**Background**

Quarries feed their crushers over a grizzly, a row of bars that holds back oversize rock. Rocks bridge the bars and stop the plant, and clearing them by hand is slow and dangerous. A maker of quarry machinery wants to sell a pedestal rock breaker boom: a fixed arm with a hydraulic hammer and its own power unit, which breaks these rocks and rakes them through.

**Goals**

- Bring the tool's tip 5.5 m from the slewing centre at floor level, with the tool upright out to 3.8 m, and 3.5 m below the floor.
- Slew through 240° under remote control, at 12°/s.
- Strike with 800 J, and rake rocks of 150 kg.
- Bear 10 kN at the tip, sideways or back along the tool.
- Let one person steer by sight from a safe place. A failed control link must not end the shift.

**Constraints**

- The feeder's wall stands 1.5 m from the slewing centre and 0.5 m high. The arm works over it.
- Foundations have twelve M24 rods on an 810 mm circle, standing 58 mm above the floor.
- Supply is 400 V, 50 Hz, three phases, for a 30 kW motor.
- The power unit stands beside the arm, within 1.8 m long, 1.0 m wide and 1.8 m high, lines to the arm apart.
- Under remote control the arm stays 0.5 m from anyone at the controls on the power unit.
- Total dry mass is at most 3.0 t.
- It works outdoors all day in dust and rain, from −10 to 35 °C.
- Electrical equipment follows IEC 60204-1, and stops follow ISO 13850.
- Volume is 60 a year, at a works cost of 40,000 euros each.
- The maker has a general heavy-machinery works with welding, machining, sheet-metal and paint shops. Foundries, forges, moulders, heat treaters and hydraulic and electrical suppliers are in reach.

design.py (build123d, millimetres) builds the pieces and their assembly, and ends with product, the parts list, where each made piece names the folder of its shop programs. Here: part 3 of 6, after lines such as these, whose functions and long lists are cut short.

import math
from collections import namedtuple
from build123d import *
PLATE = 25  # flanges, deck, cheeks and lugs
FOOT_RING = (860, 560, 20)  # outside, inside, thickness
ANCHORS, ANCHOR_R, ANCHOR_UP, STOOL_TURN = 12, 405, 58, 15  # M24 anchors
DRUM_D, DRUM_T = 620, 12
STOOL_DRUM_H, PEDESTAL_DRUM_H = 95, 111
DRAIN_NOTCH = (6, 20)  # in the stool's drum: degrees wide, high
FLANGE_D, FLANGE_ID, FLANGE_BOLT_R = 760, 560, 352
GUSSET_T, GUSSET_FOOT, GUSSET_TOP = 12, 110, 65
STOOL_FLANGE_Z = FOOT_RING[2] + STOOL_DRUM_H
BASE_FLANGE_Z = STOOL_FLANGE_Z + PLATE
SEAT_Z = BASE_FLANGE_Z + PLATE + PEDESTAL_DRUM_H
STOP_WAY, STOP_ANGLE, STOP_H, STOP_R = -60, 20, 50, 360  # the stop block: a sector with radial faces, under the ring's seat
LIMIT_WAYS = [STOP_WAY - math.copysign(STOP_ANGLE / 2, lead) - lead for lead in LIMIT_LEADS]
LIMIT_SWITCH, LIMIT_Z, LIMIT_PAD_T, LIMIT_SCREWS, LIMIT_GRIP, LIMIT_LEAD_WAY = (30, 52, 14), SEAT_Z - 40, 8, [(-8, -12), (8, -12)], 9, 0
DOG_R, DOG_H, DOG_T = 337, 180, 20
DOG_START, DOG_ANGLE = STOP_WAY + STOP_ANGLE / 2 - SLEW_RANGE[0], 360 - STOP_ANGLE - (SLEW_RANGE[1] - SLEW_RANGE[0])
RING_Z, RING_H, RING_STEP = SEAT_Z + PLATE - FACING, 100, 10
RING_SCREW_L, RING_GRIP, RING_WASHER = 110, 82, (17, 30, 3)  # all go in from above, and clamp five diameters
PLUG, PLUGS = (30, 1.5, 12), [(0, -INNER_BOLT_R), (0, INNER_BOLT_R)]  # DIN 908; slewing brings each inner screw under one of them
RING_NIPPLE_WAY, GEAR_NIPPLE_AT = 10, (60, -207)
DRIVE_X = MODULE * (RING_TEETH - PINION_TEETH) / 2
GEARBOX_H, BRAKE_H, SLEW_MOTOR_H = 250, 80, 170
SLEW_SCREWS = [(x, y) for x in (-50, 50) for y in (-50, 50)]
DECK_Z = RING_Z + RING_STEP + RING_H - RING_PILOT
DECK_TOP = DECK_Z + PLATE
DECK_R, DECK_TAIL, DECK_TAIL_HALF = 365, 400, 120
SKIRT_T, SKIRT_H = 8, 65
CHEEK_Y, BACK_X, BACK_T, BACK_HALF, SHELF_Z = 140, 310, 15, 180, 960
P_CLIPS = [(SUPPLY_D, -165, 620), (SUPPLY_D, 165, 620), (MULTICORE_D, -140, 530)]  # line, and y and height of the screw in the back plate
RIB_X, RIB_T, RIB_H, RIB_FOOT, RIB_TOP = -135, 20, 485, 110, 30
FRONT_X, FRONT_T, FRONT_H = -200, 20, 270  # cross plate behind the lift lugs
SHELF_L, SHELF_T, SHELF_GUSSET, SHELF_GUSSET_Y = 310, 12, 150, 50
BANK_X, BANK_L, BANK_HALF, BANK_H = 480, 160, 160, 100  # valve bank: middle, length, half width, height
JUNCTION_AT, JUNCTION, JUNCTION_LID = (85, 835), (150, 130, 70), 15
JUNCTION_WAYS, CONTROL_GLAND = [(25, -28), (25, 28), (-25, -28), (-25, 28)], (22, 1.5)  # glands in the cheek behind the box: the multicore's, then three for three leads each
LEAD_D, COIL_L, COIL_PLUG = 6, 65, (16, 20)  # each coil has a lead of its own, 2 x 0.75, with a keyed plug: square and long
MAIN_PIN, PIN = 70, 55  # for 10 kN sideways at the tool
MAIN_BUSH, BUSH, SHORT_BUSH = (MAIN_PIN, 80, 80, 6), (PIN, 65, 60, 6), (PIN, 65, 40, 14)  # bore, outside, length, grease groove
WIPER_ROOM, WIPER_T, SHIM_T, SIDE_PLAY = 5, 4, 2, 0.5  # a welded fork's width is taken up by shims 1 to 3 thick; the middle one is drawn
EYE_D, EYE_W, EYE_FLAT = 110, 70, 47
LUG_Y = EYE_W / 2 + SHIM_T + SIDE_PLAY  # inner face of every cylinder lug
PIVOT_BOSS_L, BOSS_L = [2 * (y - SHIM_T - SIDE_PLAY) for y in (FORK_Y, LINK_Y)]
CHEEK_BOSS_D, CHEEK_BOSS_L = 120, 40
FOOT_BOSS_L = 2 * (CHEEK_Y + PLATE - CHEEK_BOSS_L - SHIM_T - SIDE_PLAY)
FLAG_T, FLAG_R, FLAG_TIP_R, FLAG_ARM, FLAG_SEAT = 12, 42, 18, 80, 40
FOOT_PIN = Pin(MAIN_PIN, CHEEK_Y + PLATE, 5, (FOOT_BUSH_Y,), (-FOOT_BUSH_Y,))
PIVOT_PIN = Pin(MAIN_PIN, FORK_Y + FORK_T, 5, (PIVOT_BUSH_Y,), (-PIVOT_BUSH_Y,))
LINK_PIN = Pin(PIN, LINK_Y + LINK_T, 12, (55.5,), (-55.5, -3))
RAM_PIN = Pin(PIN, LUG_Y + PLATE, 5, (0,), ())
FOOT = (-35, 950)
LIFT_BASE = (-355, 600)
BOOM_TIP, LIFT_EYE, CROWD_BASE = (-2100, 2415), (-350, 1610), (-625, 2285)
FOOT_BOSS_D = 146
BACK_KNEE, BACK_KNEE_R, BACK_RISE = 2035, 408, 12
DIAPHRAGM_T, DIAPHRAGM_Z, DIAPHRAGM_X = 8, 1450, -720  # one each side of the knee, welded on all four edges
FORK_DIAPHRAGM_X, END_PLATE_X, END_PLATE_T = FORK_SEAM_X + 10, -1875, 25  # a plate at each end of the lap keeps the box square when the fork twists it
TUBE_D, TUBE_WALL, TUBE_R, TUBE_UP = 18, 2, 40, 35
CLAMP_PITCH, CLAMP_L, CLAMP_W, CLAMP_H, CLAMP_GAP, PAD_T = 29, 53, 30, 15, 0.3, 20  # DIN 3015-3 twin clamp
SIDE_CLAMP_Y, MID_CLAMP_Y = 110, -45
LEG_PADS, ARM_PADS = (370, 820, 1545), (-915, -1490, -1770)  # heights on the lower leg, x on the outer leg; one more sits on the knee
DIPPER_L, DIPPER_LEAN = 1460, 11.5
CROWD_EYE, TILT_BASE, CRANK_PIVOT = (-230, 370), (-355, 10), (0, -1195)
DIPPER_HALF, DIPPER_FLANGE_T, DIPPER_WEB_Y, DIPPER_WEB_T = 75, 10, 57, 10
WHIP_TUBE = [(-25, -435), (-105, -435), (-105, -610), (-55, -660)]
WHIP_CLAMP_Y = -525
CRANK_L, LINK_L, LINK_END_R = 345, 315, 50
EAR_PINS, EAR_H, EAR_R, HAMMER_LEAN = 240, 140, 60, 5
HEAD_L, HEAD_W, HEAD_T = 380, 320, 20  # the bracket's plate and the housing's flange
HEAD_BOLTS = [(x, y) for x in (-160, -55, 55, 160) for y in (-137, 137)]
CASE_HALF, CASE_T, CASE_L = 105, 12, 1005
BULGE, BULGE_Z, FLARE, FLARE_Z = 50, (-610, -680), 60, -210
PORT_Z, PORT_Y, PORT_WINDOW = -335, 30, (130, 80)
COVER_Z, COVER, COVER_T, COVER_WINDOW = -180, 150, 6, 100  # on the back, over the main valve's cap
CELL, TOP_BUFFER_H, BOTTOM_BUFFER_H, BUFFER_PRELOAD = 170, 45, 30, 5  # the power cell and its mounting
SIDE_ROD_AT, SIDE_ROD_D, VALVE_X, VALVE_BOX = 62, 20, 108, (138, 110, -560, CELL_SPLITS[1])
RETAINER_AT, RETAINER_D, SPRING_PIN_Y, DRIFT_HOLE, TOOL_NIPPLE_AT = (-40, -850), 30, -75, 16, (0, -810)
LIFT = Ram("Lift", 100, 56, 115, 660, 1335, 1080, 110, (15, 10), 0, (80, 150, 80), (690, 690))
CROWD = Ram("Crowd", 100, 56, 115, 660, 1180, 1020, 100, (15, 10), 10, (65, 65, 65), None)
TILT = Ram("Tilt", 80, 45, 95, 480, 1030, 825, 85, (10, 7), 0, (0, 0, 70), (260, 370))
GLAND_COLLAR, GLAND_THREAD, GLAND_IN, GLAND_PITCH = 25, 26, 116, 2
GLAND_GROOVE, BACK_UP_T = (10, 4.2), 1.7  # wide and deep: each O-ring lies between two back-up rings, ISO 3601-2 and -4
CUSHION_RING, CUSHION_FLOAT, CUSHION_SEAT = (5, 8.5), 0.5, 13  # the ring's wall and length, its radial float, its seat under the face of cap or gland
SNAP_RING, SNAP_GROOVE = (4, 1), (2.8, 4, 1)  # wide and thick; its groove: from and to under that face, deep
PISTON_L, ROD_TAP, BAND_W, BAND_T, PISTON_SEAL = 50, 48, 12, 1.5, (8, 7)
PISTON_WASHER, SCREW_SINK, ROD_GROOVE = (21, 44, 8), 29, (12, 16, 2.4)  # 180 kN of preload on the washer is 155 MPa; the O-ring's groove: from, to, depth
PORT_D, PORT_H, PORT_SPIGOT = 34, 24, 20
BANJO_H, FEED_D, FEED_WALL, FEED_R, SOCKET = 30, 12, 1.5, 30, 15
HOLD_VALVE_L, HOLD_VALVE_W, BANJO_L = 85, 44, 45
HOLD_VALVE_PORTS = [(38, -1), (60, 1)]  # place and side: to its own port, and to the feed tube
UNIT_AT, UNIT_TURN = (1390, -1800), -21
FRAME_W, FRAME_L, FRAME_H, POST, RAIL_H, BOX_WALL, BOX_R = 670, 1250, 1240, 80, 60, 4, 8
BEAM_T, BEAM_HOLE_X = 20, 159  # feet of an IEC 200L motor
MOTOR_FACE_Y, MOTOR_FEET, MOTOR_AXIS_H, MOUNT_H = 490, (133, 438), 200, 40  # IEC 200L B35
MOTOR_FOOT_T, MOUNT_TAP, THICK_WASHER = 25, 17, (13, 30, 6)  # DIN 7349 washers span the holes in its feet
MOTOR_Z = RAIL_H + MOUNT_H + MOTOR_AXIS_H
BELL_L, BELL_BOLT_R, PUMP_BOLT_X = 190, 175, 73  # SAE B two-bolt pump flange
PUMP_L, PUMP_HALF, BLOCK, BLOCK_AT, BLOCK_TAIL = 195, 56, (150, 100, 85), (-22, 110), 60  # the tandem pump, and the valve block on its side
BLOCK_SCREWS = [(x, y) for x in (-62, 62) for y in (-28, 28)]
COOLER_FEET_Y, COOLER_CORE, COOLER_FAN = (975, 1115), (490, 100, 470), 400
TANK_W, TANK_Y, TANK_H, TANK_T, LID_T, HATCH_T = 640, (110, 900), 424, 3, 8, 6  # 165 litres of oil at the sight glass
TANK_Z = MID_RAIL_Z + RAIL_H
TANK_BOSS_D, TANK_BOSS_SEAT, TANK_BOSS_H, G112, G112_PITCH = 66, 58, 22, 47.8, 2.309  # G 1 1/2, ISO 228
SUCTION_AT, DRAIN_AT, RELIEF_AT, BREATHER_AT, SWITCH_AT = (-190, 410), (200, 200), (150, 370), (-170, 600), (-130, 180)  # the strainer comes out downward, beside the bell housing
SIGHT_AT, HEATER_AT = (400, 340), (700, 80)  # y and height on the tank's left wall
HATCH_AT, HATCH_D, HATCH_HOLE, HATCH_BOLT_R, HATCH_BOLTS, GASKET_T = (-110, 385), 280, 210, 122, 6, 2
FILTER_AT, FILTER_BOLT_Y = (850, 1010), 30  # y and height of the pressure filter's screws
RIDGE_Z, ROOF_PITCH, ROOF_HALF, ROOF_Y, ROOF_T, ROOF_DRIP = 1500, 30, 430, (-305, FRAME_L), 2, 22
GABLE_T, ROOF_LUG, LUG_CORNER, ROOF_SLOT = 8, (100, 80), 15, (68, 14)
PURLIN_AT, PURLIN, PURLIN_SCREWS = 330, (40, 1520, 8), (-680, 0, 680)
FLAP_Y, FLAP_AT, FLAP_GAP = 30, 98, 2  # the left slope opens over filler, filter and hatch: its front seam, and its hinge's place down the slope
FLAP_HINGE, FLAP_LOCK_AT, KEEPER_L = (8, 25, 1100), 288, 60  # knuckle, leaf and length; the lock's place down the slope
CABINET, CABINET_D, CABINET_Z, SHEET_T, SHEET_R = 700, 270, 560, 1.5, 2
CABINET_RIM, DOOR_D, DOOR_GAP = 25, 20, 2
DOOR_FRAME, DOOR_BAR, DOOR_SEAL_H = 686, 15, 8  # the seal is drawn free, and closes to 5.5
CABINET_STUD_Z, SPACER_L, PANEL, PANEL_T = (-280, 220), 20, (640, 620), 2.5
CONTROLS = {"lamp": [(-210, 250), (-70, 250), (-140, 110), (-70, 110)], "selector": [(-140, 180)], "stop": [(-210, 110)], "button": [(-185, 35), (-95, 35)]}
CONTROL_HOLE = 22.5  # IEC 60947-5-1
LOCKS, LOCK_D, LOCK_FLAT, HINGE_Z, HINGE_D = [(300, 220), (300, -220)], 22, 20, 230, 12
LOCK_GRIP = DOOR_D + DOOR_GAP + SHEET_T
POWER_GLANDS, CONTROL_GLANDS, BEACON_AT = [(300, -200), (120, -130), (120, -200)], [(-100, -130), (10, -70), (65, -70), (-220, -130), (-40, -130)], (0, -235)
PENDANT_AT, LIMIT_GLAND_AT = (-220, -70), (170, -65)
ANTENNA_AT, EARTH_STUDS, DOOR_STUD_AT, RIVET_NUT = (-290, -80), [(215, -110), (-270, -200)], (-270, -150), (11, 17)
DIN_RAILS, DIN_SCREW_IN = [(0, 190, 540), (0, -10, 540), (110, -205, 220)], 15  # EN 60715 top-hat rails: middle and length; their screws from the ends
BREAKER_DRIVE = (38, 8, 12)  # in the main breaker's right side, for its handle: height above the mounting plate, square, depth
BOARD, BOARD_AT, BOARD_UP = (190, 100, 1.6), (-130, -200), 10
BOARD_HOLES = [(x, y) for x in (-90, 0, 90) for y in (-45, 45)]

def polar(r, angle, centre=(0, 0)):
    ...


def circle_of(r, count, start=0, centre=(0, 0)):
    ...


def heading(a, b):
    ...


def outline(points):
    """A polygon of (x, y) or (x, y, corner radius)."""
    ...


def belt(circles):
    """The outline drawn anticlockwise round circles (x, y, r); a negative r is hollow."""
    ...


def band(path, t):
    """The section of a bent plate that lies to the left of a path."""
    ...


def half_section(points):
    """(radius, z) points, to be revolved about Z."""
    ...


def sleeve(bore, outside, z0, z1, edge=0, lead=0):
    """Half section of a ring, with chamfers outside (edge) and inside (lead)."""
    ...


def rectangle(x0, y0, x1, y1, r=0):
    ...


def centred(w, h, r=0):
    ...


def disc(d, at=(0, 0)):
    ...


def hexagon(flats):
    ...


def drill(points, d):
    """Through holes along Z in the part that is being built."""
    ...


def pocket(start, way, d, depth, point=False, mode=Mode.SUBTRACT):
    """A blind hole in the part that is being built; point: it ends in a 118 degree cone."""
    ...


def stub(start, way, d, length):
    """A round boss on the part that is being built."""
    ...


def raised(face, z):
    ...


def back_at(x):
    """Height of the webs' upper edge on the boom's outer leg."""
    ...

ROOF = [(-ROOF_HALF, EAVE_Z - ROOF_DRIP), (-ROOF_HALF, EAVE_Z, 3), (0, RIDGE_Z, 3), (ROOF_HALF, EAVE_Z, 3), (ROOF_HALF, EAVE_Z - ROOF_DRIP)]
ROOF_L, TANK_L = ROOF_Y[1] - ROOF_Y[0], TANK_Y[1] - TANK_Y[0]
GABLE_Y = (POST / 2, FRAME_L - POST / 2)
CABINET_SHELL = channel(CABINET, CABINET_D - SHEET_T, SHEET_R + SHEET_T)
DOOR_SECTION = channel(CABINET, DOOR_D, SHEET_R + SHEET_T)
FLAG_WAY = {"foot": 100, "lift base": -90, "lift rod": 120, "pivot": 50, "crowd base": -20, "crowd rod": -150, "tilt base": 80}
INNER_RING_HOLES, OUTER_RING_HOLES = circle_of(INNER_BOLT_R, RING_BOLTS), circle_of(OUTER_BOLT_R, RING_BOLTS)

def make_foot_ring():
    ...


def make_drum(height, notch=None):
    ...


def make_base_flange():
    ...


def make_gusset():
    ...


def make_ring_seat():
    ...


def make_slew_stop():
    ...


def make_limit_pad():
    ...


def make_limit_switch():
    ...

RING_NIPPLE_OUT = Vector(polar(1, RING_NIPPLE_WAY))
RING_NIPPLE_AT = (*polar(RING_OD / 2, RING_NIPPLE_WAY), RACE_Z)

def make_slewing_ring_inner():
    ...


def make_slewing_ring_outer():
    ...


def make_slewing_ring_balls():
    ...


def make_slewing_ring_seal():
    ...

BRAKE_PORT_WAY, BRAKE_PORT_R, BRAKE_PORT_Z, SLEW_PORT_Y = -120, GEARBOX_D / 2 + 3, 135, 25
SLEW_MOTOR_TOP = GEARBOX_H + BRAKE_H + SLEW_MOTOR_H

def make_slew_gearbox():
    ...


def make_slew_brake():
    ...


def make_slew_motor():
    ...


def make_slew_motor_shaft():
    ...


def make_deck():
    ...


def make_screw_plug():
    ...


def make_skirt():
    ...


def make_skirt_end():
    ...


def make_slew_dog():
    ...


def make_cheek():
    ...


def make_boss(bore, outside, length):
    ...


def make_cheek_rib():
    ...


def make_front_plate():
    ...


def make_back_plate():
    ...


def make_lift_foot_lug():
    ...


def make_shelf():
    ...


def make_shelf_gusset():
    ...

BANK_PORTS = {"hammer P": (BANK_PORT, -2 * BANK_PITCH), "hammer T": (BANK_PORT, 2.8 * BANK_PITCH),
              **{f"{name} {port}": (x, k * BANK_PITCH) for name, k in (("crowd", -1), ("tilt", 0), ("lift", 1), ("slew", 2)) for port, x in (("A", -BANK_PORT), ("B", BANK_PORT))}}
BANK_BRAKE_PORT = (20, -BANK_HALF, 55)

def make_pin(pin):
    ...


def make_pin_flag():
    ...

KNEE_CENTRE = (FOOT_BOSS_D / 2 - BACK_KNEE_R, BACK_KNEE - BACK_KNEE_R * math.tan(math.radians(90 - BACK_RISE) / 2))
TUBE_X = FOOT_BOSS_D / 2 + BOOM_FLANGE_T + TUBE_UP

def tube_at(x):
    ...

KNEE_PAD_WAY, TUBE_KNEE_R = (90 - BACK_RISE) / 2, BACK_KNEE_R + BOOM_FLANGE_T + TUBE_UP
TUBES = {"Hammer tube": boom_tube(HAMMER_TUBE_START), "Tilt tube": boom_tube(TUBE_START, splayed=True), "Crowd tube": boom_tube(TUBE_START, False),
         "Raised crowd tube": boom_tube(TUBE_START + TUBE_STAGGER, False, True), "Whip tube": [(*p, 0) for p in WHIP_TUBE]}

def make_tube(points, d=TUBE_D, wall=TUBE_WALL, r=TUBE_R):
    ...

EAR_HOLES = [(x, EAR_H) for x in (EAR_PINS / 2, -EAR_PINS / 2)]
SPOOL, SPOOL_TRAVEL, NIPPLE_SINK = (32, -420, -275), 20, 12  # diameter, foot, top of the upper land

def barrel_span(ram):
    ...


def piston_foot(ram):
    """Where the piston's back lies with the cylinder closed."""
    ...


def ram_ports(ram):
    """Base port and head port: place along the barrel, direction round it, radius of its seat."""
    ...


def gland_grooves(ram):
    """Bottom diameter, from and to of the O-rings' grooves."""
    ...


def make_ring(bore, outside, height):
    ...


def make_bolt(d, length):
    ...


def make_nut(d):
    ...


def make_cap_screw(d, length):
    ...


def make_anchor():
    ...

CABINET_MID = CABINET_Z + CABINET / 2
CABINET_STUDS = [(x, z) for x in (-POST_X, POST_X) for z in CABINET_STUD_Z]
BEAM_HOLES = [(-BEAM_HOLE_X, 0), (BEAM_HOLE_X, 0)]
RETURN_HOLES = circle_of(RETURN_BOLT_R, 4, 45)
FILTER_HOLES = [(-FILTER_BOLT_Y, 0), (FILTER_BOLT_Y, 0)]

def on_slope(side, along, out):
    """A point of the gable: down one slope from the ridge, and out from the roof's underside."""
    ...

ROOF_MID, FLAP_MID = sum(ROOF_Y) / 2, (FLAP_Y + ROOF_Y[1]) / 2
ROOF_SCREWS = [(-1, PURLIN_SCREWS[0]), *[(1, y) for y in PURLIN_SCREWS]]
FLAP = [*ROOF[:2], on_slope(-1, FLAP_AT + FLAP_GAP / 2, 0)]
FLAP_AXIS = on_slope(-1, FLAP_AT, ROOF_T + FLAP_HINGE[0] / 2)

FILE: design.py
def flap_swing():
    """Past upright, until the flap leans on the lifting lugs."""
    corner = (LUG_CORNER - ROOF_LUG[0] / 2, RIDGE_Z + ROOF_LUG[1] - LUG_CORNER)
    return 180 + ROOF_PITCH - heading(FLAP_AXIS, corner) - math.degrees(math.asin((LUG_CORNER - FLAP_HINGE[0] / 2) / math.dist(FLAP_AXIS, corner)))


def make_roof():
    reach, wide = ROOF_SLOT
    slot = outline([on_slope(1, reach, -40), on_slope(1, reach, 60), on_slope(-1, reach, 60), on_slope(-1, reach, -40)])
    with BuildPart() as roof:
        extrude(band(ROOF, ROOF_T), ROOF_L / 2, both=True)
        for y in GABLE_Y:
            extrude(raised(slot, ROOF_MID - y), wide / 2, both=True, mode=Mode.SUBTRACT)
        opening = outline([on_slope(-1, along, out) for along, out in ((FLAP_AT - FLAP_GAP / 2, 40), (2 * ROOF_HALF, 40), (2 * ROOF_HALF, -40), (FLAP_AT - FLAP_GAP / 2, -40))])
        extrude(raised(opening, ROOF_MID - FLAP_Y + FLAP_GAP), -ROOF_L, mode=Mode.SUBTRACT)
        for side, y in ROOF_SCREWS:
            pocket((*on_slope(side, PURLIN_AT, -1), -y), (*polar(1, 90 - side * ROOF_PITCH), 0), 10, 5)
    return roof.part


def make_roof_flap():
    with BuildPart() as flap:
        extrude(band(FLAP, ROOF_T), ROOF_Y[1] - FLAP_MID, both=True)
        extrude(Plane((*on_slope(-1, FLAP_LOCK_AT, 0), 0), x_dir=(*polar(1, ROOF_PITCH), 0), z_dir=(*polar(1, 90 + ROOF_PITCH), 0)) * lock_hole(), 2 * ROOF_T, both=True, mode=Mode.SUBTRACT)
    return flap.part


def make_flap_hinge(moving):
    (d, leaf, length), side, knuckles = FLAP_HINGE, -1 if moving else 1, 11
    with BuildPart() as half:
        extrude(rectangle(d / 4, side * (d / 2 + 0.5), d / 2, side * leaf), length / 2, both=True)
        for k in range(moving, knuckles, 2):
            extrude(raised(disc(d) + rectangle(d / 4, 0, d / 2, side * d), length * (k / knuckles - 0.5) + 0.1), length / knuckles - 0.2)
        pocket((0, 0, -length / 2), (0, 0, 1), d / 2 + 0.1 * moving, length, mode=Mode.SUBTRACT if moving else Mode.ADD)
    return half.part


def make_keeper():
    with BuildPart() as keeper:
        extrude(rectangle(-KEEPER_L / 2, ROOF_T - LOCK_GRIP, KEEPER_L / 2, -PURLIN[2]), PURLIN[2])
    return keeper.part


# ================================================================ power unit: bought hydraulics
BELL_HOLES, PUMP_HOLES = circle_of(BELL_BOLT_R, 4, 45), circle_of(PUMP_BOLT_X, 2)
PUMP_TAPS = [(PUMP_HALF, BLOCK_AT[0] - y, BELL_L + BLOCK_AT[1] + x) for x, y in BLOCK_SCREWS]
INLET_ELBOW, INLET_TAIL, SUCTION_D = Vector(-110, BLOCK_AT[0], BELL_L + BLOCK_AT[1]), 75, 44  # the elbow on the pump's inlet points to under the strainer
INLET_WAY = Vector(SUCTION_AT[0] - INLET_ELBOW.X, 0, MOTOR_FACE_Y - SUCTION_AT[1] - INLET_ELBOW.Z).normalized()
BLOCK_P, BLOCK_T, BLOCK_COIL = (-22, 0, BLOCK[2] + BLOCK_TAIL), *[(x, -BLOCK[1] / 2 - BLOCK_TAIL, BLOCK[2] / 2) for x in (-45, 45)]
MOTOR_BOX_HALF, MOTOR_BOX_Z = 100, (-380, -190)  # the terminal box is on the right, its lid toward the frame's open side
MOTOR_CABLES = [(x, 50, MOTOR_BOX_Z[1]) for x in (228, 272)]


def make_pump_motor():
    with BuildPart() as motor:
        revolve(half_section([(27.6, 5), (150, 5), (150, 0), (200, 0), (200, -18), (150, -18), (150, -70), (172, -80), (172, -520), (195, -520), (195, -630), (160, -670), (0, -670), (0, -610), (27.6, -610),
                              (27.6, -480), (105.5, -480), (105.5, -110), (27.6, -110)]), Axis.Z)
        for a in range(40, 201, 10):
            extrude(Pos(0, 0, -515) * Rot(0, 0, a) * rectangle(165, -2.5, 195, 2.5), 420)  # cooling fins
        for side in (-1, 1):
            extrude(raised(outline([(side * x, y) for x, y in ((90, -MOTOR_AXIS_H), (195, -MOTOR_AXIS_H), (195, MOTOR_FOOT_T - MOTOR_AXIS_H), (125, MOTOR_FOOT_T - MOTOR_AXIS_H), (125, -105), (90, -130))]), -MOTOR_FEET[1] - 35), MOTOR_FEET[1] - MOTOR_FEET[0] + 70)
            for z in MOTOR_FEET:
                pocket((side * BEAM_HOLE_X, -MOTOR_AXIS_H, -z), (0, 1, 0), 18.5, MOTOR_FOOT_T)
        extrude(raised(rectangle(130, -MOTOR_BOX_HALF, 300, MOTOR_BOX_HALF, 10), MOTOR_BOX_Z[0]), MOTOR_BOX_Z[1] - MOTOR_BOX_Z[0])  # terminal box
        for x, y in BELL_HOLES:
            pocket((x, y, 0), (0, 0, -1), 18.5, 18)  # flange FF350, IEC 60072
    return motor.part


def make_pump_motor_rotor():
    with BuildPart() as rotor:
        revolve(half_section([(0, 110), (26.5, 110), (27.5, 109), (27.5, -110.2), (105, -110.2), (105, -479.8), (27.5, -479.8), (27.5, -600), (0, -600)]), Axis.Z)
        extrude(raised(rectangle(-8, 20, 8, 31.5), 32), 72)  # key, DIN 6885
    return rotor.part


def make_bell_housing():
    with BuildPart() as bell:
        revolve(half_section([(136, 6), (150.05, 6), (150.05, 0), (200, 0), (200, 16), (148, 16), (95, BELL_L - 22), (95, BELL_L), (50.8, BELL_L), (50.8, BELL_L - 6), (60, BELL_L - 6), (60, BELL_L - 24), (85, BELL_L - 24)]), Axis.Z)
        drill(BELL_HOLES, 17.5)
        for x, y in PUMP_HOLES:
            pocket((x, y, BELL_L), (0, 0, -1), 12, 24)
    return bell.part


def make_coupling():
    with BuildPart() as coupling:
        revolve(half_section([(27.5, 30), (49, 30), (49, 150), (35, 150), (35, BELL_L - 10), (11.1, BELL_L - 10), (11.1, 111), (27.5, 111)]), Axis.Z)
        extrude(raised(rectangle(-8, 20, 8, 31.8), 30), 81, mode=Mode.SUBTRACT)
        extrude(raised(rectangle(-3.2, 5, 3.2, 14.2), 111), BELL_L, mode=Mode.SUBTRACT)
    return coupling.part


def make_gear_pump():
    with BuildPart() as pump:
        extrude(raised(belt([(0, 0, 62), (PUMP_BOLT_X, 0, 16)]) + belt([(0, 0, 62), (-PUMP_BOLT_X, 0, 16)]), BELL_L), 14)
        stub((0, 0, BELL_L - 5), (0, 0, 1), 101.5, 5)
        extrude(raised(rectangle(-PUMP_HALF, -100, PUMP_HALF, PUMP_HALF, 40), BELL_L + 14), PUMP_L)
        drill(PUMP_HOLES, 14)
        pocket((0, 0, BELL_L - 5), (0, 0, 1), 22.4, 45)
        pocket((0, 0, BELL_L + 40), (0, 0, 1), 52.4, PUMP_L - 50)
        stub(INLET_ELBOW - Vector(30, 0, 0), (1, 0, 0), 60, 30 - INLET_ELBOW.X - PUMP_HALF)  # inlet elbow
        stub(INLET_ELBOW, INLET_WAY, 54, INLET_TAIL)  # its hose tail
        for place in PUMP_TAPS:
            pocket(place, (-1, 0, 0), 10, 19)
    return pump.part


def make_gear_pump_shaft():
    with BuildPart() as shaft:
        stub((0, 0, BELL_L - 50), (0, 0, 1), 22.2, 100)
        stub((0, 0, BELL_L + 40.1), (0, 0, 1), 52.2, PUMP_L - 50.2)
        extrude(raised(rectangle(-3.2, 5, 3.2, 14), BELL_L - 46), 34)
    return shaft.part


def make_pump_valve_block():
    with BuildPart() as block:
        extrude(centred(*BLOCK[:2], 3), BLOCK[2])
        drill(BLOCK_SCREWS, 11)
        stub(BLOCK_P, (0, 0, -1), 46, BLOCK_TAIL)
        stub(BLOCK_T, (0, 1, 0), 42, BLOCK_TAIL)
        stub(BLOCK_COIL, (0, 1, 0), 38, BLOCK_TAIL)  # unloading valve
        extrude(Plane((0, BLOCK[1] / 2, BLOCK[2] / 2), z_dir=(0, 1, 0)) * hexagon(27), 45)  # relief valve
        stub((30, 0, BLOCK[2]), (0, 0, 1), 50, 32)  # pressure gauge
    return block.part


def make_motor_mount():
    with BuildPart() as mount:
        revolve(half_section([(0, -18), (6, -18), (6, 0), (37.5, 0), (37.5, 3), (34, MOUNT_H / 2), (37.5, MOUNT_H - 3), (37.5, MOUNT_H), (6, MOUNT_H), (6, MOUNT_H - MOUNT_TAP), (0, MOUNT_H - MOUNT_TAP)]), Axis.Z)
    return mount.part


COOLER_MID, COOLER_PORTS, COOLER_PORT_X = sum(COOLER_FEET_Y) / 2, (90, 400), -310
FAN_LEAD = (-70, COOLER_CORE[1] / 2 + 58, 250)
COOLER_HOLES = [(x, y - COOLER_MID) for x, _ in BEAM_HOLES for y in COOLER_FEET_Y]


def make_oil_cooler():
    wide, deep, high = COOLER_CORE
    with BuildPart() as cooler:
        for x, _ in BEAM_HOLES:
            extrude(Pos(x, 0) * centred(50, 180, 5), 8)
        drill(COOLER_HOLES, 14)
        extrude(raised(centred(wide, deep, 4), 8), high)
        with Locations(*[(0, -deep / 2, z) for z in range(60, high - 20, 20)]):
            Box(wide - 60, 12, 10, mode=Mode.SUBTRACT)  # air ways of the core
        stub((0, deep / 2, FAN_LEAD[2]), (0, 1, 0), COOLER_FAN + 20, 45)  # fan ring
        pocket((0, deep / 2 + 45, FAN_LEAD[2]), (0, -1, 0), COOLER_FAN, 35)
        stub((0, deep / 2, FAN_LEAD[2]), (0, 1, 0), 110, 70)  # fan motor
        stub(FAN_LEAD, (1, 0, 0), 20, 30)  # its gland
        for z in COOLER_PORTS:
            stub((COOLER_PORT_X, 0, z), (1, 0, 0), 46, 80)
    return cooler.part


def make_return_filter():
    with BuildPart() as body:
        revolve(half_section([(0, -270), (40, -270), (50, -255), (50, 0), (85, 0), (85, 10), (52, 10), (52, 62), (44, 72), (0, 72)]), Axis.Z)
        drill(RETURN_HOLES, 9)
        stub((-40, 0, 36), (-1, 0, 0), 46, 70)
    return body.part


def make_pressure_filter():
    with BuildPart() as body:
        extrude(rectangle(-48, -95, 48, 18, 5), 10)
        drill(FILTER_HOLES, 9)
        extrude(rectangle(-48, -95, 48, -20, 5), 96)
        stub((0, -95, 50), (0, -1, 0), 80, 170)  # bowl
        stub((-100, -55, 50), (1, 0, 0), 42, 200)
    return body.part


def make_tank_fitting(outside, inside=None):
    """A G 1 1/2 fitting: its hexagon, then (diameter, length) steps outward, and its probe in the oil."""
    with BuildPart() as fitting:
        stub((0, 0, 0), (0, 0, -1), G112, 20)
        extrude(hexagon(55), 14)
        z = 14
        for d, length in outside:
            stub((0, 0, z), (0, 0, 1), d, length)
            z += length
        if inside:
            stub((0, 0, -20), (0, 0, -1), *inside)
    return fitting.part


# ================================================================ cabinet
CABINET_PLAN = [(-CABINET / 2, -CABINET_D), (CABINET / 2, -CABINET_D), (CABINET / 2, 0, SHEET_R + SHEET_T), (-CABINET / 2, 0, SHEET_R + SHEET_T)]
DOOR_FLAT = CABINET - 2 * (SHEET_R + SHEET_T)
DOOR_Y = -CABINET_D - DOOR_GAP - DOOR_D
CONTROL_HOLES = [p for places in CONTROLS.values() for p in places]
PANEL_TAPS = [(x + side * (length / 2 - DIN_SCREW_IN), y) for x, y, length in DIN_RAILS for side in (-1, 1)]
PANEL_STANDOFFS = [(BOARD_AT[0] + x, BOARD_AT[1] + y) for x, y in BOARD_HOLES]


def make_cabinet_shell():
    with BuildPart() as shell:
        extrude(band(CABINET_SHELL, SHEET_T), CABINET / 2, both=True)
        for x, z in CABINET_STUDS:
            pocket((x, 0, z), (0, 1, 0), 9, SHEET_T)
        pocket((-CABINET / 2, SHEET_T + SPACER_L + PANEL_T + BREAKER_DRIVE[0], DIN_RAILS[0][1]), (1, 0, 0), CONTROL_HOLE, SHEET_T)  # for the main breaker's handle
    return shell.part

def make_cabinet_top():
    with BuildPart() as top:
        extrude(outline(CABINET_PLAN), SHEET_T)
        drill([BEACON_AT], CONTROL_HOLE)
    return top.part


def make_cabinet_floor():
    with BuildPart() as floor:
        extrude(outline(CABINET_PLAN), SHEET_T)
        drill(POWER_GLANDS, 32.5)
        drill([*CONTROL_GLANDS, ANTENNA_AT, PENDANT_AT, LIMIT_GLAND_AT], CONTROL_HOLE)
    return floor.part


def make_cabinet_rim():
    with BuildPart() as rim:
        extrude(centred(CABINET, CABINET) - centred(CABINET - 2 * CABINET_RIM, CABINET - 2 * CABINET_RIM, 8), SHEET_T)
    return rim.part


def lock_hole():
    return disc(LOCK_D + 0.3) & centred(LOCK_D + 5, LOCK_FLAT + 0.3)


def make_door():
    with BuildPart() as door:
        extrude(band(DOOR_SECTION, SHEET_T), DOOR_FLAT / 2, both=True)
        extrude(Rot(0, 90, 0) * band(DOOR_SECTION, SHEET_T), DOOR_FLAT / 2, both=True)
        for x, z in CONTROL_HOLES:
            pocket((x, 0, z), (0, 1, 0), CONTROL_HOLE, SHEET_T)
        for x, z in LOCKS:
            extrude(Plane.XZ * Pos(x, z) * lock_hole(), 2 * SHEET_T, both=True, mode=Mode.SUBTRACT)
    return door.part


def make_door_bar():
    with BuildPart() as bar:
        extrude(centred(DOOR_BAR, DOOR_BAR, 2) - centred(DOOR_BAR - 3, DOOR_BAR - 3, 0.5), DOOR_FRAME - DOOR_BAR)
    return bar.part


def make_door_seal():
    with BuildPart() as seal:
        extrude(centred(DOOR_FRAME, DOOR_FRAME, 4) - centred(DOOR_FRAME - 2 * DOOR_BAR, DOOR_FRAME - 2 * DOOR_BAR), DOOR_SEAL_H)
    return seal.part


def make_earth_stud():
    with BuildPart() as stud:
        stub((0, 0, 0), (0, 0, 1), 12, 5)
        extrude(raised(hexagon(10), 5), 6)
        stub((0, 0, 0), (0, 0, 1), 6, 16)
    return stud.part


def make_hinge_half(upper):
    """About the hinge's axis; its leaf lies on the cabinet's side (lower half) or the door's edge (upper half)."""
    z0, y0, y1 = (0, -25, 0) if upper else (-30, 0, 25)
    with BuildPart() as half:
        stub((0, 0, z0), (0, 0, 1), HINGE_D, 30)
        extrude(raised(rectangle(HINGE_D / 2 - 3, y0, HINGE_D / 2 + 0.5, y1) - rectangle(HINGE_D / 2 - 0.5, -8, HINGE_D, 0), z0 + 0.5), 29)
        pocket((0, 0, 0), (0, 0, 1), 7.2 if upper else 7, 22 if upper else 20, mode=Mode.SUBTRACT if upper else Mode.ADD)
    return half.part


def make_lock_barrel():
    with BuildPart() as barrel:
        extrude(disc(LOCK_D) & centred(LOCK_D + 5, LOCK_FLAT), -23.3)
        revolve(sleeve(0, 32, 0, 6, 1.5), Axis.Z)
        drill([(0, 0)], 14.1)
    return barrel.part


def make_lock_cam():
    grip = LOCK_GRIP
    with BuildPart() as cam:
        extrude(Plane.YZ.offset(-11) * outline([(-14, -grip - 6), (14, -grip - 6), (14, -grip - 4.5), (3, -grip), (-3, -grip), (-14, -grip - 4.5)]), 47)  # its ramps draw the door onto the seal
        stub((0, 0, 6), (0, 0, -1), 14, 12 + grip)
        extrude(raised(centred(8, 8, 1), 6), 3)  # square drive
    return cam.part


def make_panel_nut(d=22):
    with BuildPart() as nut:
        extrude(hexagon(d + 5) - disc(d), 5)
    return nut.part


def make_control(front):
    """A 22 mm panel device: (diameter, height) steps in front of the panel, its thread and contacts behind."""
    with BuildPart() as device:
        stub((0, 0, 0), (0, 0, -1), 22, 16)
        extrude(raised(centred(15, 15, 1), -16), -32)
        z = 0
        for d, high in front:
            stub((0, 0, z), (0, 0, 1), d, high)
            z += high
        fillet(device.edges().group_by(Axis.Z)[-1], min(3, front[-1][1] - 1))
    return device.part


def gland_holes(count):
    return circle_of(0.65 * LEAD_D * (count > 1), count)


def make_cable_gland(d, cable, count=1):
    with BuildPart() as gland:
        stub((0, 0, -12), (0, 0, 1), d, 12)
        extrude(hexagon(d + 5), 6)
        revolve(sleeve(0, d + 3, 6, d + 4, 3), Axis.Z)
        drill(gland_holes(count), cable + 0.2)
    return gland.part


def make_spacer():
    with BuildPart() as spacer:
        extrude(hexagon(13), SPACER_L)
        stub((0, 0, 0), (0, 0, -1), 8, 18)
        pocket((0, 0, SPACER_L), (0, 0, -1), 8, 14)
    return spacer.part


def make_mounting_plate():
    with BuildPart() as plate:
        extrude(centred(*PANEL, 5), PANEL_T)
        drill(CABINET_STUDS, 9)
        drill(PANEL_TAPS, 5.4)
        drill(PANEL_STANDOFFS, 4.2)
    return plate.part


def make_clinch_nut():
    with BuildPart() as nut:
        revolve(half_section([(2, -0.9), (2.7, -0.9), (2.7, 0), (3.95, 0), (3.95, 2), (2, 2)]), Axis.Z)
    return nut.part


def make_din_rail(length):
    hat = [(-17.5, 6.5), (-13.5, 6.5), (-13.5, 0), (13.5, 0), (13.5, 6.5), (17.5, 6.5)]
    with BuildPart() as rail:
        extrude(Plane.YZ * band(hat, 1), length / 2, both=True)
        drill(circle_of(length / 2 - DIN_SCREW_IN, 2), 5.2)
    return rail.part


def make_module(w, h, deep):
    """A device that clips on the top-hat rail."""
    with BuildPart() as module:
        extrude(raised(centred(w, h, 1), 5), 0.65 * deep)
        extrude(raised(centred(w, h / 2, 1), 7.5), deep - 7.5)
        extrude(Plane.YZ * outline([(-17.4, 5), (17.4, 5), (16.9, 6.5), (17.5, 6.5), (17.5, 7.5), (-17.5, 7.5), (-17.5, 6.5), (-16.9, 6.5)]), w, both=True, mode=Mode.SUBTRACT)
    return module.part


def make_driver_board():
    with BuildPart() as board:
        extrude(centred(*BOARD[:2]), BOARD[2])
        drill(BOARD_HOLES, 3.2)
    return board.part


# name: (what is bought, grams, colour, width, height, depth, rail, places along it)
MODULES = {"Main breaker": ("circuit breaker 3-pole 80 A curve D, 400 V, suited to isolation, with side drive for a rotary handle, DIN rail", 480, "white plastic", 81, 90, 72, 0, [200]),
           "Branch breaker": ("circuit breaker 3-pole 10 A curve C, 400 V, DIN rail", 330, "white plastic", 54, 90, 72, 0, [-220]),
           "Contactor": ("contactor 3-pole 65 A AC-3, 1 NO and 1 NC mirror contact, coil 24 V DC with varistor, DIN rail", 900, "dark grey plastic", 55, 120, 115, 0, [67, 0, -58, 126]),
           "Interlock": ("mechanical interlock for two contactors, with 2 NC contacts, DIN rail", 50, "grey plastic", 12, 90, 100, 0, [33.5]),
           "Overload relay": ("thermal overload relay 30-40 A with phase monitor, hand reset, 1 NC and 1 NO, DIN rail", 420, "dark grey plastic", 55, 100, 100, 0, [-116]),
           "Star-delta timer": ("star-delta timing relay 24 V DC, 1 to 20 s, 50 ms pause, DIN rail", 120, "white plastic", 22, 90, 90, 0, [-156]),
           "Safety relay": ("emergency stop safety relay 24 V DC, two channels, monitored reset and feedback loop, 3 NO 8 A and 1 NC, DIN rail", 180, "yellow plastic", 23, 100, 115, 0, [-180]),
           "Power supply": ("power supply 400 V AC to 24 V DC 20 A 480 W, fused, DIN rail", 1000, "aluminium", 62, 125, 115, 1, [205]),
           "Controller": ("small PLC 24 V DC, 18 analogue and 10 digital inputs, 10 PWM outputs, 6 relay outputs, DIN rail", 280, "grey plastic", 110, 90, 60, 1, [95]),
           "Radio receiver": ("radio remote receiver 24 V DC 433 MHz, 4 proportional axes, hammer contact, two-channel stop relay, DIN rail", 450, "orange plastic", 120, 110, 50, 1, [-35]),
           "Terminal row": ("row of 26 three-level terminal blocks 2.5 mm2 with fuses and earth terminals, DIN rail", 300, "grey plastic", 140, 56, 48, 1, [-175]),
           "Fan contactor": ("mini contactor 3-pole 9 A AC-3, coil 24 V DC with varistor, DIN rail", 180, "dark grey plastic", 45, 58, 57, 2, [-65]),
           "Heater contactor": ("mini contactor 3-pole 9 A AC-3, coil 24 V DC with varistor, DIN rail", 180, "dark grey plastic", 45, 58, 57, 2, [-15]),
           "Limit relay": ("relay module 24 V DC, two relays with 1 NO 6 A each, DIN rail", 80, "grey plastic", 32, 78, 65, 2, [60])}
BREAKER_SIDE = MODULES["Main breaker"][3] / 2


def make_main_breaker():
    height, square, deep = BREAKER_DRIVE
    with BuildPart() as breaker:
        add(make_module(*MODULES["Main breaker"][3:6]))
        extrude(Plane((BREAKER_SIDE, 0, height), z_dir=(-1, 0, 0)) * centred(square + 0.3, square + 0.3), deep, mode=Mode.SUBTRACT)
    return breaker.part


def make_main_handle():
    """It works the main breaker from outside the cabinet; a padlock through its grip holds it off."""
    _, square, deep = BREAKER_DRIVE
    reach = CABINET / 2 - MODULES["Main breaker"][7][0] - BREAKER_SIDE + deep - 1
    with BuildPart() as handle:
        stub((0, 0, 0), (0, 0, -1), 22, 16)
        extrude(raised(centred(square, square, 1), -16), 16 - reach)
        stub((0, 0, 0), (0, 0, 1), 60, 8)
        extrude(raised(centred(56, 18, 6), 8), 24)
        pocket((15, -30, 20), (0, 1, 0), 8, 60)
    return handle.part


# ================================================================ where everything stands
X, Y, Z = Vector(1, 0, 0), Vector(0, 1, 0), Vector(0, 0, 1)


def upright(point, angle=0):
    """Coordinates in the arm's plane: x and y as seen from the near side, z toward the viewer."""
    return Pos(point[0], 0, point[1]) * Rot(90, 0, 0) * Rot(0, 0, angle)


def standing(x, y, z, angle, t):
    """An upright plate of thickness t, its x along a compass direction."""
    return Pos(x, y, z) * Rot(0, 0, angle) * Rot(90, 0, 0) * Pos(0, 0, -t / 2)


def pair(frame, inner, t):
    """The near and the far plate of a fork."""
    return [frame * Pos(0, 0, inner), frame * Pos(0, 0, -inner - t)]


def spot(frame, *point):
    return (frame * Pos(*point)).position


def way(frame, *vector):
    return (spot(frame, *vector) - frame.position).normalized()


def flat(frame, point):
    p = spot(frame, *point[:2], 0)
    return p.X, p.Z


def aim(point, z, x=None):
    z = Vector(z).normalized()
    return Plane(point, z_dir=z, x_dir=x or (X if abs(z.Y) > 0.9 else Y.cross(z))).location


DOWN = Rot(180, 0, 0)
ARM, BOOM = upright((0, 0)), upright(FOOT)
DIPPER = upright(flat(BOOM, BOOM_TIP), -DIPPER_LEAN)
HAMMER = upright(flat(DIPPER, (0, -DIPPER_L)), -HAMMER_LEAN) * Pos(-EAR_PINS / 2, -EAR_H)
HAMMER_UP = HAMMER * Rot(-90, 0, 0)
CASE_COVER = HAMMER_UP * aim((CASE_HALF + BULGE, 0, COVER_Z), X)
AT = {"foot": FOOT, "lift base": LIFT_BASE, "lift rod": flat(BOOM, LIFT_EYE), "pivot": flat(BOOM, BOOM_TIP), "crowd base": flat(BOOM, CROWD_BASE), "crowd rod": flat(DIPPER, CROWD_EYE),
      "tilt base": flat(DIPPER, TILT_BASE), "crank": flat(DIPPER, CRANK_PIVOT), "nose": flat(HAMMER, EAR_HOLES[0]), "ear": flat(HAMMER, EAR_HOLES[1])}


def crank_way(ear):
    span = math.dist(AT["crank"], ear)
    return heading(AT["crank"], ear) - math.degrees(math.acos((CRANK_L ** 2 + span ** 2 - LINK_L ** 2) / (2 * CRANK_L * span)))


CRANK_WAY = crank_way(AT["ear"])
AT["tilt rod"] = polar(CRANK_L, CRANK_WAY, AT["crank"])
CRANK, LINK = upright(AT["crank"], CRANK_WAY), upright(AT["tilt rod"], heading(AT["tilt rod"], AT["ear"]))
DRIVE, BANK = Pos(DRIVE_X, 0, DECK_TOP), Pos(BANK_X, 0, SHELF_Z + SHELF_T)
STOOL = Rot(0, 0, STOOL_TURN)
LIMIT_PADS = [Rot(0, 0, a) * aim((DRUM_D / 2, 0, LIMIT_Z), X, Y) for a in LIMIT_WAYS]
P_CLIP_AT = [aim((BACK_X + BACK_T, y, z), X, Y * math.copysign(1, -y)) for _, y, z in P_CLIPS]
JUNCTION_BOX = upright(JUNCTION_AT) * Pos(0, 0, CHEEK_Y + PLATE + GASKET_T)
JUNCTION_GLANDS = [upright(JUNCTION_AT) * Pos(*p, CHEEK_Y) * DOWN for p in JUNCTION_WAYS]
UNIT = Pos(*UNIT_AT, 0) * Rot(0, 0, UNIT_TURN)
MOTOR = UNIT * aim((0, MOTOR_FACE_Y, MOTOR_Z), -Y)
PUMP_BLOCK = MOTOR * aim((PUMP_HALF, BLOCK_AT[0], BELL_L + BLOCK_AT[1]), X, Z)
LID = UNIT * Pos(0, 0, TANK_Z + TANK_H + LID_T)
COOLER = UNIT * Pos(0, COOLER_MID, TANK_Z)
FILTER = UNIT * aim((TANK_W / 2 + PAD_T, *FILTER_AT), X, Y)
DOOR = UNIT * aim((0, DOOR_Y, CABINET_MID), -Y)
PANEL_FACE = UNIT * aim((0, -SHEET_T - SPACER_L - PANEL_T, CABINET_MID), -Y)
HINGES = [UNIT * Pos(-(CABINET + HINGE_D + 1) / 2, HINGE_D / 2 - CABINET_D, CABINET_MID + z) for z in (HINGE_Z, -HINGE_Z)]
ROOF_FRAME = UNIT * aim((0, ROOF_MID, 0), -Y)
PURLINS = [UNIT * Pos(0, ROOF_MID, RIDGE_Z) * Rot(0, side * ROOF_PITCH, 0) * Pos(side * PURLIN_AT, 0, 0) for side in (-1, 1)]
FLAP_PIN = UNIT * aim((FLAP_AXIS[0], FLAP_MID, FLAP_AXIS[1]), -Y) * Rot(0, 0, ROOF_PITCH - 90)
LOCK_SEATS = [*[(DOOR * Pos(*p), SHEET_T) for p in LOCKS], (PURLINS[0] * Pos(PURLIN_AT - FLAP_LOCK_AT, FLAP_MID - ROOF_MID, ROOF_T) * Rot(0, 0, 180), ROOF_T)]  # with the sheet's thickness
TANK_BOSSES = [*[UNIT * Pos(*p, TANK_Z) * DOWN for p in (SUCTION_AT, DRAIN_AT, RELIEF_AT)], *[UNIT * aim((-TANK_W / 2, y, TANK_Z + z), -X) for y, z in (SIGHT_AT, HEATER_AT)], *[LID * Pos(*p) for p in (BREATHER_AT, SWITCH_AT)]]
TANK_MOUTHS = {name: boss * Pos(0, 0, TANK_BOSS_H) for name, boss in zip(("Suction strainer", "Drain plug", "Return tail", "Sight glass", "Oil heater", "Breather", "Level switch"), TANK_BOSSES)}
MOTOR_MOUNTS = [UNIT * Pos(x, MOTOR_FACE_Y + y, RAIL_H) for x, _ in BEAM_HOLES for y in MOTOR_FEET]
GLAND_SEATS = [UNIT * Pos(*p, CABINET_Z - SHEET_T) * DOWN for p in POWER_GLANDS + CONTROL_GLANDS]
POWER_SEATS, CONTROL_GLAND_SEATS = GLAND_SEATS[:len(POWER_GLANDS)], GLAND_SEATS[len(POWER_GLANDS):]
BEACON = UNIT * Pos(*BEACON_AT, CABINET_Z + CABINET + SHEET_T)
ANTENNA, PENDANT_SOCKET, LIMIT_GLAND = [UNIT * Pos(*p, CABINET_Z - SHEET_T) * DOWN for p in (ANTENNA_AT, PENDANT_AT, LIMIT_GLAND_AT)]
STUD_SEATS = [*[UNIT * Pos(*p, CABINET_Z) for p in EARTH_STUDS], DOOR * Pos(*DOOR_STUD_AT, -SHEET_T) * DOWN]
CONTROL_SEATS = [DOOR * Pos(*p) for p in CONTROL_HOLES]
RAIL_AT = [PANEL_FACE * Pos(x, y) for x, y, _ in DIN_RAILS]
MODULE_AT = {name: [RAIL_AT[row[6]] * Pos(x, 0) for x in row[7]] for name, row in MODULES.items()}
MAIN_HANDLE = PANEL_FACE * aim((CABINET / 2, DIN_RAILS[0][1], BREAKER_DRIVE[0]), X, Y)

# Pins: kind, the body of their fork, the direction of their flag. Their order numbers the flag bolts.
PINS = {"foot": (FOOT_PIN, "turret", FLAG_WAY["foot"]), "pivot": (PIVOT_PIN, "boom", FLAG_WAY["pivot"]),
        "lift base": (RAM_PIN, "turret", FLAG_WAY["lift base"]), "lift rod": (RAM_PIN, "boom", FLAG_WAY["lift rod"]), "crowd base": (RAM_PIN, "boom", FLAG_WAY["crowd base"]),
        "crowd rod": (RAM_PIN, "dipper", FLAG_WAY["crowd rod"] - DIPPER_LEAN), "tilt base": (RAM_PIN, "dipper", FLAG_WAY["tilt base"] - DIPPER_LEAN),
        "crank": (LINK_PIN, "crank", CRANK_WAY), "tilt rod": (LINK_PIN, "crank", CRANK_WAY + 180), "nose": (LINK_PIN, "hammer", 180 - HAMMER_LEAN), "ear": (LINK_PIN, "hammer", -HAMMER_LEAN)}
FLAGS = {piece: [name for name, row in PINS.items() if row[1] in forks] for piece, forks in (("Turret flag", ["turret"]), ("Arm flag", ["boom", "dipper"]), ("Link flag", ["crank", "hammer"]))}
PIN_AT = {name: upright(AT[name], flag) for name, (_, _, flag) in PINS.items()}
NIPPLES = [(name, PIN_AT[name] * place) for name, (pin, _, _) in PINS.items() for place in [Pos(0, 0, pin.half + FLAG_T), DOWN * Pos(0, 0, pin.half + pin.nose)][:1 + bool(pin.far)]]
NIPPLES += [("gear", Pos(*GEAR_NIPPLE_AT, DECK_TOP)), ("ring", Pos(0, 0, RING_Z) * aim(RING_NIPPLE_AT, RING_NIPPLE_OUT)),
            ("tool", HAMMER_UP * aim((TOOL_NIPPLE_AT[0], NIPPLE_SINK - CELL / 2, TOOL_NIPPLE_AT[1]), -Y))]

# Bushed bores: pin, the two ends along it, bush.
RAMS = (LIFT, CROWD, TILT)
RAM_ENDS = [f"{ram.name.lower()} {end}" for ram in RAMS for end in ("base", "rod")]
BORES = {"Foot boss-1": ("foot", -FOOT_BOSS_L / 2, FOOT_BOSS_L / 2, MAIN_BUSH), "Pivot boss-1": ("pivot", -PIVOT_BOSS_L / 2, PIVOT_BOSS_L / 2, MAIN_BUSH),
         **{boss: (name, -BOSS_L / 2, BOSS_L / 2, BUSH) for boss, name in (("Link boss-1", "crank"), ("Nose boss-1", "nose"), ("Link boss-2", "ear"))},
         "Knuckle boss-1": ("tilt rod", LUG_Y, BOSS_L / 2, SHORT_BUSH), "Knuckle boss-2": ("tilt rod", -BOSS_L / 2, -LUG_Y, SHORT_BUSH),
         **{f"Cylinder eye-{k + 1}": (name, -EYE_W / 2, EYE_W / 2, BUSH) for k, name in enumerate(RAM_ENDS)}}
LININGS = {name: [] for name in ("Main bush", "Bush", "Short bush", "Main wiper", "Pin wiper", "Main shim", "Shim")}  # piece: [(boss, side, place)]
for boss, (name, low, high, bush) in BORES.items():
    main = bush is MAIN_BUSH
    for side, end in ((1, high), (-1, low)):
        mouth = upright(AT[name]) * Pos(0, 0, end) * (DOWN if side < 0 else Pos())
        if side > 0 or high - low > 2 * bush[2]:
            LININGS["Main bush" if main else "Bush" if bush is BUSH else "Short bush"].append((boss, side, mouth * Pos(0, 0, -WIPER_ROOM - bush[2] / 2)))
        LININGS["Main wiper" if main else "Pin wiper"].append((boss, side, mouth * Pos(0, 0, -WIPER_ROOM)))
        if side * end > 0:
            LININGS["Main shim" if main else "Shim"].append((boss, side, mouth))

# Cylinders.
RAM_AT, PISTON_AT, GLAND_AT, PORT_AT, VALVE_AT, BANJO_AT, OPEN = {}, {}, {}, {}, {}, {}, {}
for ram in RAMS:
    base, rod = [Vector(AT[f"{ram.name.lower()} {end}"][0], 0, AT[f"{ram.name.lower()} {end}"][1]) for end in ("base", "rod")]
    RAM_AT[ram], OPEN[ram] = aim(base, rod - base), (rod - base).length - ram.closed
    PISTON_AT[ram], GLAND_AT[ram] = RAM_AT[ram] * Pos(0, 0, piston_foot(ram) + OPEN[ram]), RAM_AT[ram] * Pos(0, 0, barrel_span(ram)[1])
    toward = Vector(polar(1, ram.ways[0] + 90)) if ram is LIFT else Z
    PORT_AT[ram] = [RAM_AT[ram] * aim((*polar(r, a), z), (*polar(1, a), 0), x) for (z, a, r), x in zip(ram_ports(ram), (toward, -Z))]
    VALVE_AT[ram], BANJO_AT[ram] = [port * Pos(0, 0, PORT_H) for port in PORT_AT[ram]]
ROD_O_RING = Pos(0, 0, PISTON_L + sum(ROD_GROOVE[:2]) / 2)
NOSES = {ram: [RAM_AT[ram] * Pos(0, 0, piston_foot(ram)) * DOWN, GLAND_AT[ram] * Pos(0, 0, -GLAND_IN)] for ram in RAMS}  # the faces of cap and gland, z into them
BACK_UPS = {ram: [GLAND_AT[ram] * Pos(0, 0, z) for _, z0, z1 in gland_grooves(ram) for z in (z0, z1 - BACK_UP_T)] for ram in RAMS}
CUSHION_RING_AT, SNAP_RING_AT = Pos(0, 0, CUSHION_SEAT - CUSHION_RING[1]), Pos(0, 0, SNAP_GROOVE[0])
EYES = [place for ram in RAMS for place in (RAM_AT[ram] * aim((0, 0, 0), Y, Z), RAM_AT[ram] * aim((0, 0, ram.closed + OPEN[ram]), Y, -Z))]
ELBOW_WAYS = {LIFT: -X, CROWD: -X, TILT: Vector(1, 0, -0.3)}
ELBOWS = [VALVE_AT[ram] * aim((x, side * HOLD_VALVE_W / 2, BANJO_H / 2), Y * side, ELBOW_WAYS[ram]) for ram in RAMS for x, side in HOLD_VALVE_PORTS] + [BANK * aim(BANK_BRAKE_PORT, -Y, -X)]

# Tubes, their unions and their clamps.
TUBE_AT = {"Hammer tube": [BOOM * Pos(0, 0, side * (SIDE_CLAMP_Y + CLAMP_PITCH / 2)) for side in (1, -1)], "Tilt tube": [BOOM * Pos(0, 0, side * (SIDE_CLAMP_Y - CLAMP_PITCH / 2)) for side in (1, -1)],
           "Raised crowd tube": [BOOM * Pos(0, 0, CLAMP_PITCH / 2 - MID_CLAMP_Y)], "Crowd tube": [BOOM * Pos(0, 0, -CLAMP_PITCH / 2 - MID_CLAMP_Y)],
           "Whip tube": [DIPPER * Pos(0, 0, side * (DIPPER_WEB_Y + DIPPER_WEB_T + TUBE_UP)) for side in (1, -1)]}
UNIONS = {(f"{name}-{k}", end): aim(spot(frame, *a), spot(frame, *a) - spot(frame, *b))
          for name, frames in TUBE_AT.items() for k, frame in enumerate(frames, 1) for end, (a, b) in enumerate((TUBES[name][:2], TUBES[name][:-3:-1]))}
BOOM_PADS = [*[Pos(FOOT[0] + TUBE_X - TUBE_UP, 0, FOOT[1] + z) * Rot(0, 90, 0) for z in LEG_PADS],
             Pos(FOOT[0] + KNEE_CENTRE[0], 0, FOOT[1] + KNEE_CENTRE[1]) * Rot(0, 90 - KNEE_PAD_WAY, 0) * Pos(0, 0, TUBE_KNEE_R - TUBE_UP),
             *[Pos(FOOT[0] + x, 0, FOOT[1] + tube_at(x)) * Rot(0, BACK_RISE, 0) * Pos(0, 0, -TUBE_UP) for x in ARM_PADS]]
CROWD_TUBES = ["Raised crowd tube-1", "Crowd tube-1"]
DIPPER_PADS = [DIPPER * aim((WHIP_TUBE[1][0] + CLAMP_PITCH / 2, WHIP_CLAMP_Y, side * (DIPPER_WEB_Y + DIPPER_WEB_T)), Z * side, Y) for side in (1, -1)]
CLAMPS = [(pad * Pos(0, side * SIDE_CLAMP_Y, PAD_T), [f"Tilt tube-{k}", f"Hammer tube-{k}"][:1 + (pad is not BOOM_PADS[0])]) for pad in BOOM_PADS for k, side in ((1, -1), (2, 1))]
CLAMPS += [(pad * Pos(0, MID_CLAMP_Y, PAD_T), CROWD_TUBES) for pad in BOOM_PADS[:-len(ARM_PADS)]]
CLAMPS += [(pad * Pos(0, 0, PAD_T), [f"Whip tube-{k + 1}"]) for k, pad in enumerate(DIPPER_PADS)]
BRAKE_WAY = (*polar(1, BRAKE_PORT_WAY), 0)
FITTINGS = {**{name: BANK * Pos(*p, BANK_H) for name, p in BANK_PORTS.items()}, "motor A": DRIVE * Pos(0, -SLEW_PORT_Y, SLEW_MOTOR_TOP), "motor B": DRIVE * Pos(0, SLEW_PORT_Y, SLEW_MOTOR_TOP),
            "brake": DRIVE * aim((*polar(BRAKE_PORT_R, BRAKE_PORT_WAY), BRAKE_PORT_Z), BRAKE_WAY, Z), **{f"cell {port}": HAMMER_UP * aim((VALVE_BOX[0], y, PORT_Z), X) for port, y in (("P", -PORT_Y), ("T", PORT_Y))}}
DIAPHRAGMS = {"leg": Pos(FOOT[0] + FOOT_BOSS_D / 2, 0, FOOT[1] + DIAPHRAGM_Z) * Rot(0, 0, 90),
              **{which: Pos(FOOT[0] + x, 0, FOOT[1] + back_at(x)) * Rot(0, BACK_RISE, 0) * aim((0, 0, 0), X, -Y) for which, x in (("arm", DIAPHRAGM_X), ("fork", FORK_DIAPHRAGM_X), ("end", END_PLATE_X))}}


def each(part, places):
    return [place * part for place in places]


def lining(part, piece):
    return each(part, [place for _, _, place in LININGS[piece]])


def pins(kind):
    return each(make_pin(kind), [PIN_AT[name] for name, row in PINS.items() if row[0] is kind])


def flags(piece):
    return each(make_pin_flag(), [PIN_AT[name] * Pos(0, 0, PINS[name][0].half) for name in FLAGS[piece]])


def tubes(piece):
    return each(make_tube(TUBES[piece]), TUBE_AT[piece])


def modules(piece):
    return each(make_module(*MODULES[piece][3:6]), MODULE_AT[piece])


def above(frame, points, z=0):
    return [frame * Pos(*p, z) for p in points]


def round_z(count, start=0):
    return [Rot(0, 0, start + 360 * k / count) for k in range(count)]


if __name__ == "__main__":
    BIG, ORIGIN = (LIFT, CROWD), Pos()
    assembly = Compound(children=[
        *each(make_anchor(), above(STOOL, circle_of(ANCHOR_R, ANCHORS))),  # Anchor
        *each(make_ring(25, 44, 4), above(STOOL, circle_of(ANCHOR_R, ANCHORS), FOOT_RING[2])),  # Washer M24
        *each(make_nut(24), above(STOOL, circle_of(ANCHOR_R, ANCHORS), FOOT_RING[2] + 4)),  # Nut M24
        STOOL * make_foot_ring(),  # Foot ring-1
        STOOL * Pos(0, 0, FOOT_RING[2]) * Rot(0, 0, -90) * make_drum(STOOL_DRUM_H, DRAIN_NOTCH),  # Stool drum-1
        *each(make_gusset(), [STOOL * turn * standing(DRUM_D / 2, 0, FOOT_RING[2], 0, GUSSET_T) for turn in round_z(ANCHORS, 180 / ANCHORS)]),  # Gusset
        STOOL * Pos(0, 0, STOOL_FLANGE_Z) * make_base_flange(),  # Stool flange-1
        STOOL * Pos(0, 0, BASE_FLANGE_Z) * make_base_flange(),  # Base flange-1
        *each(make_bolt(20, 80), above(STOOL, circle_of(FLANGE_BOLT_R, ANCHORS), BASE_FLANGE_Z + PLATE)),  # Bolt M20x80
        *each(make_nut(20), [*[STOOL * turn * Pos(FLANGE_BOLT_R, 0, STOOL_FLANGE_Z) * DOWN for turn in round_z(ANCHORS)], *[p * DOWN for p in above(HAMMER_UP, HEAD_BOLTS, -HEAD_T)]]),  # Nut M20
        Pos(0, 0, BASE_FLANGE_Z + PLATE) * make_drum(PEDESTAL_DRUM_H),  # Pedestal drum-1
        Pos(0, 0, SEAT_Z) * make_ring_seat(),  # Ring seat-1
        Pos(0, 0, SEAT_Z - STOP_H) * Rot(0, 0, STOP_WAY) * make_slew_stop(),  # Slew stop-1
        *each(make_limit_pad(), LIMIT_PADS),  # Limit pad
        *each(make_limit_switch(), [pad * Pos(0, 0, LIMIT_PAD_T) for pad in LIMIT_PADS]),  # Limit switch
        *each(make_cap_screw(4, 16), [place for pad in LIMIT_PADS for place in above(pad, LIMIT_SCREWS, LIMIT_PAD_T + LIMIT_GRIP)]),  # Screw M4x16
        Pos(0, 0, RING_Z) * make_slewing_ring_inner(),  # Slewing ring inner-1
        Pos(0, 0, RING_Z) * make_slewing_ring_outer(),  # Slewing ring outer-1
        Pos(0, 0, RING_Z) * make_slewing_ring_balls(),  # Slewing ring balls-1
        *each(make_slewing_ring_seal(), [Pos(0, 0, RING_Z + z) for z in (RING_STEP + 2, RING_H - 7)]),  # Slewing ring seal
        *each(make_cap_screw(16, RING_SCREW_L), above(ORIGIN, INNER_RING_HOLES, RING_Z + RING_GRIP) + above(ORIGIN, OUTER_RING_HOLES, DECK_TOP + RING_WASHER[2])),  # Screw M16x110
        *each(make_ring(*RING_WASHER), above(ORIGIN, OUTER_RING_HOLES, DECK_TOP)),  # Washer M16
        *each(make_screw_plug(), above(ORIGIN, PLUGS, DECK_TOP)),  # Screw plug

        Pos(0, 0, DECK_Z) * make_deck(),  # Deck-1
        Pos(0, 0, DECK_Z - SKIRT_H / 2) * make_skirt(),  # Skirt-1

        standing(DECK_TAIL - SKIRT_T / 2, 0, DECK_Z - SKIRT_H / 2, 90, SKIRT_T) * make_skirt_end(),  # Skirt end-1
        Pos(0, 0, DECK_Z - DOG_H) * Rot(0, 0, DOG_START) * make_slew_dog(),  # Slew dog-1
        *each(make_cheek(), pair(ARM, CHEEK_Y, PLATE)),  # Cheek
        *each(make_boss(MAIN_PIN, CHEEK_BOSS_D, CHEEK_BOSS_L), pair(BOOM, CHEEK_Y + PLATE - CHEEK_BOSS_L / 2, 0)),  # Cheek boss
        *each(make_cheek_rib(), [standing(RIB_X + RIB_T / 2, side * (CHEEK_Y + PLATE), DECK_TOP, side * 90, RIB_T) for side in (-1, 1)]),  # Cheek rib
        standing(FRONT_X + FRONT_T / 2, 0, DECK_TOP, 90, FRONT_T) * make_front_plate(),  # Front plate-1
        standing(BACK_X + BACK_T / 2, 0, DECK_TOP, 90, BACK_T) * make_back_plate(),  # Back plate-1
        *each(make_lift_foot_lug(), pair(ARM, LUG_Y, PLATE)),  # Lift foot lug
        Pos(BANK_X, 0, SHELF_Z) * make_shelf(),  # Shelf-1
        *each(make_shelf_gusset(), [standing(BACK_X + BACK_T, y, SHELF_Z, 0, SHELF_T) for y in (-SHELF_GUSSET_Y, SHELF_GUSSET_Y)]),  # Shelf gusset
        DRIVE * make_slew_gearbox(),  # Slew gearbox-1
        DRIVE * make_slew_brake(),  # Slew brake-1
        DRIVE * make_slew_motor(),  # Slew motor-1
        *each(make_cap_screw(12, BRAKE_H + 40), above(DRIVE, SLEW_SCREWS, GEARBOX_H + BRAKE_H + 20)),  # Slew motor screw
        DRIVE * make_slew_motor_shaft(),  # Slew motor shaft-1
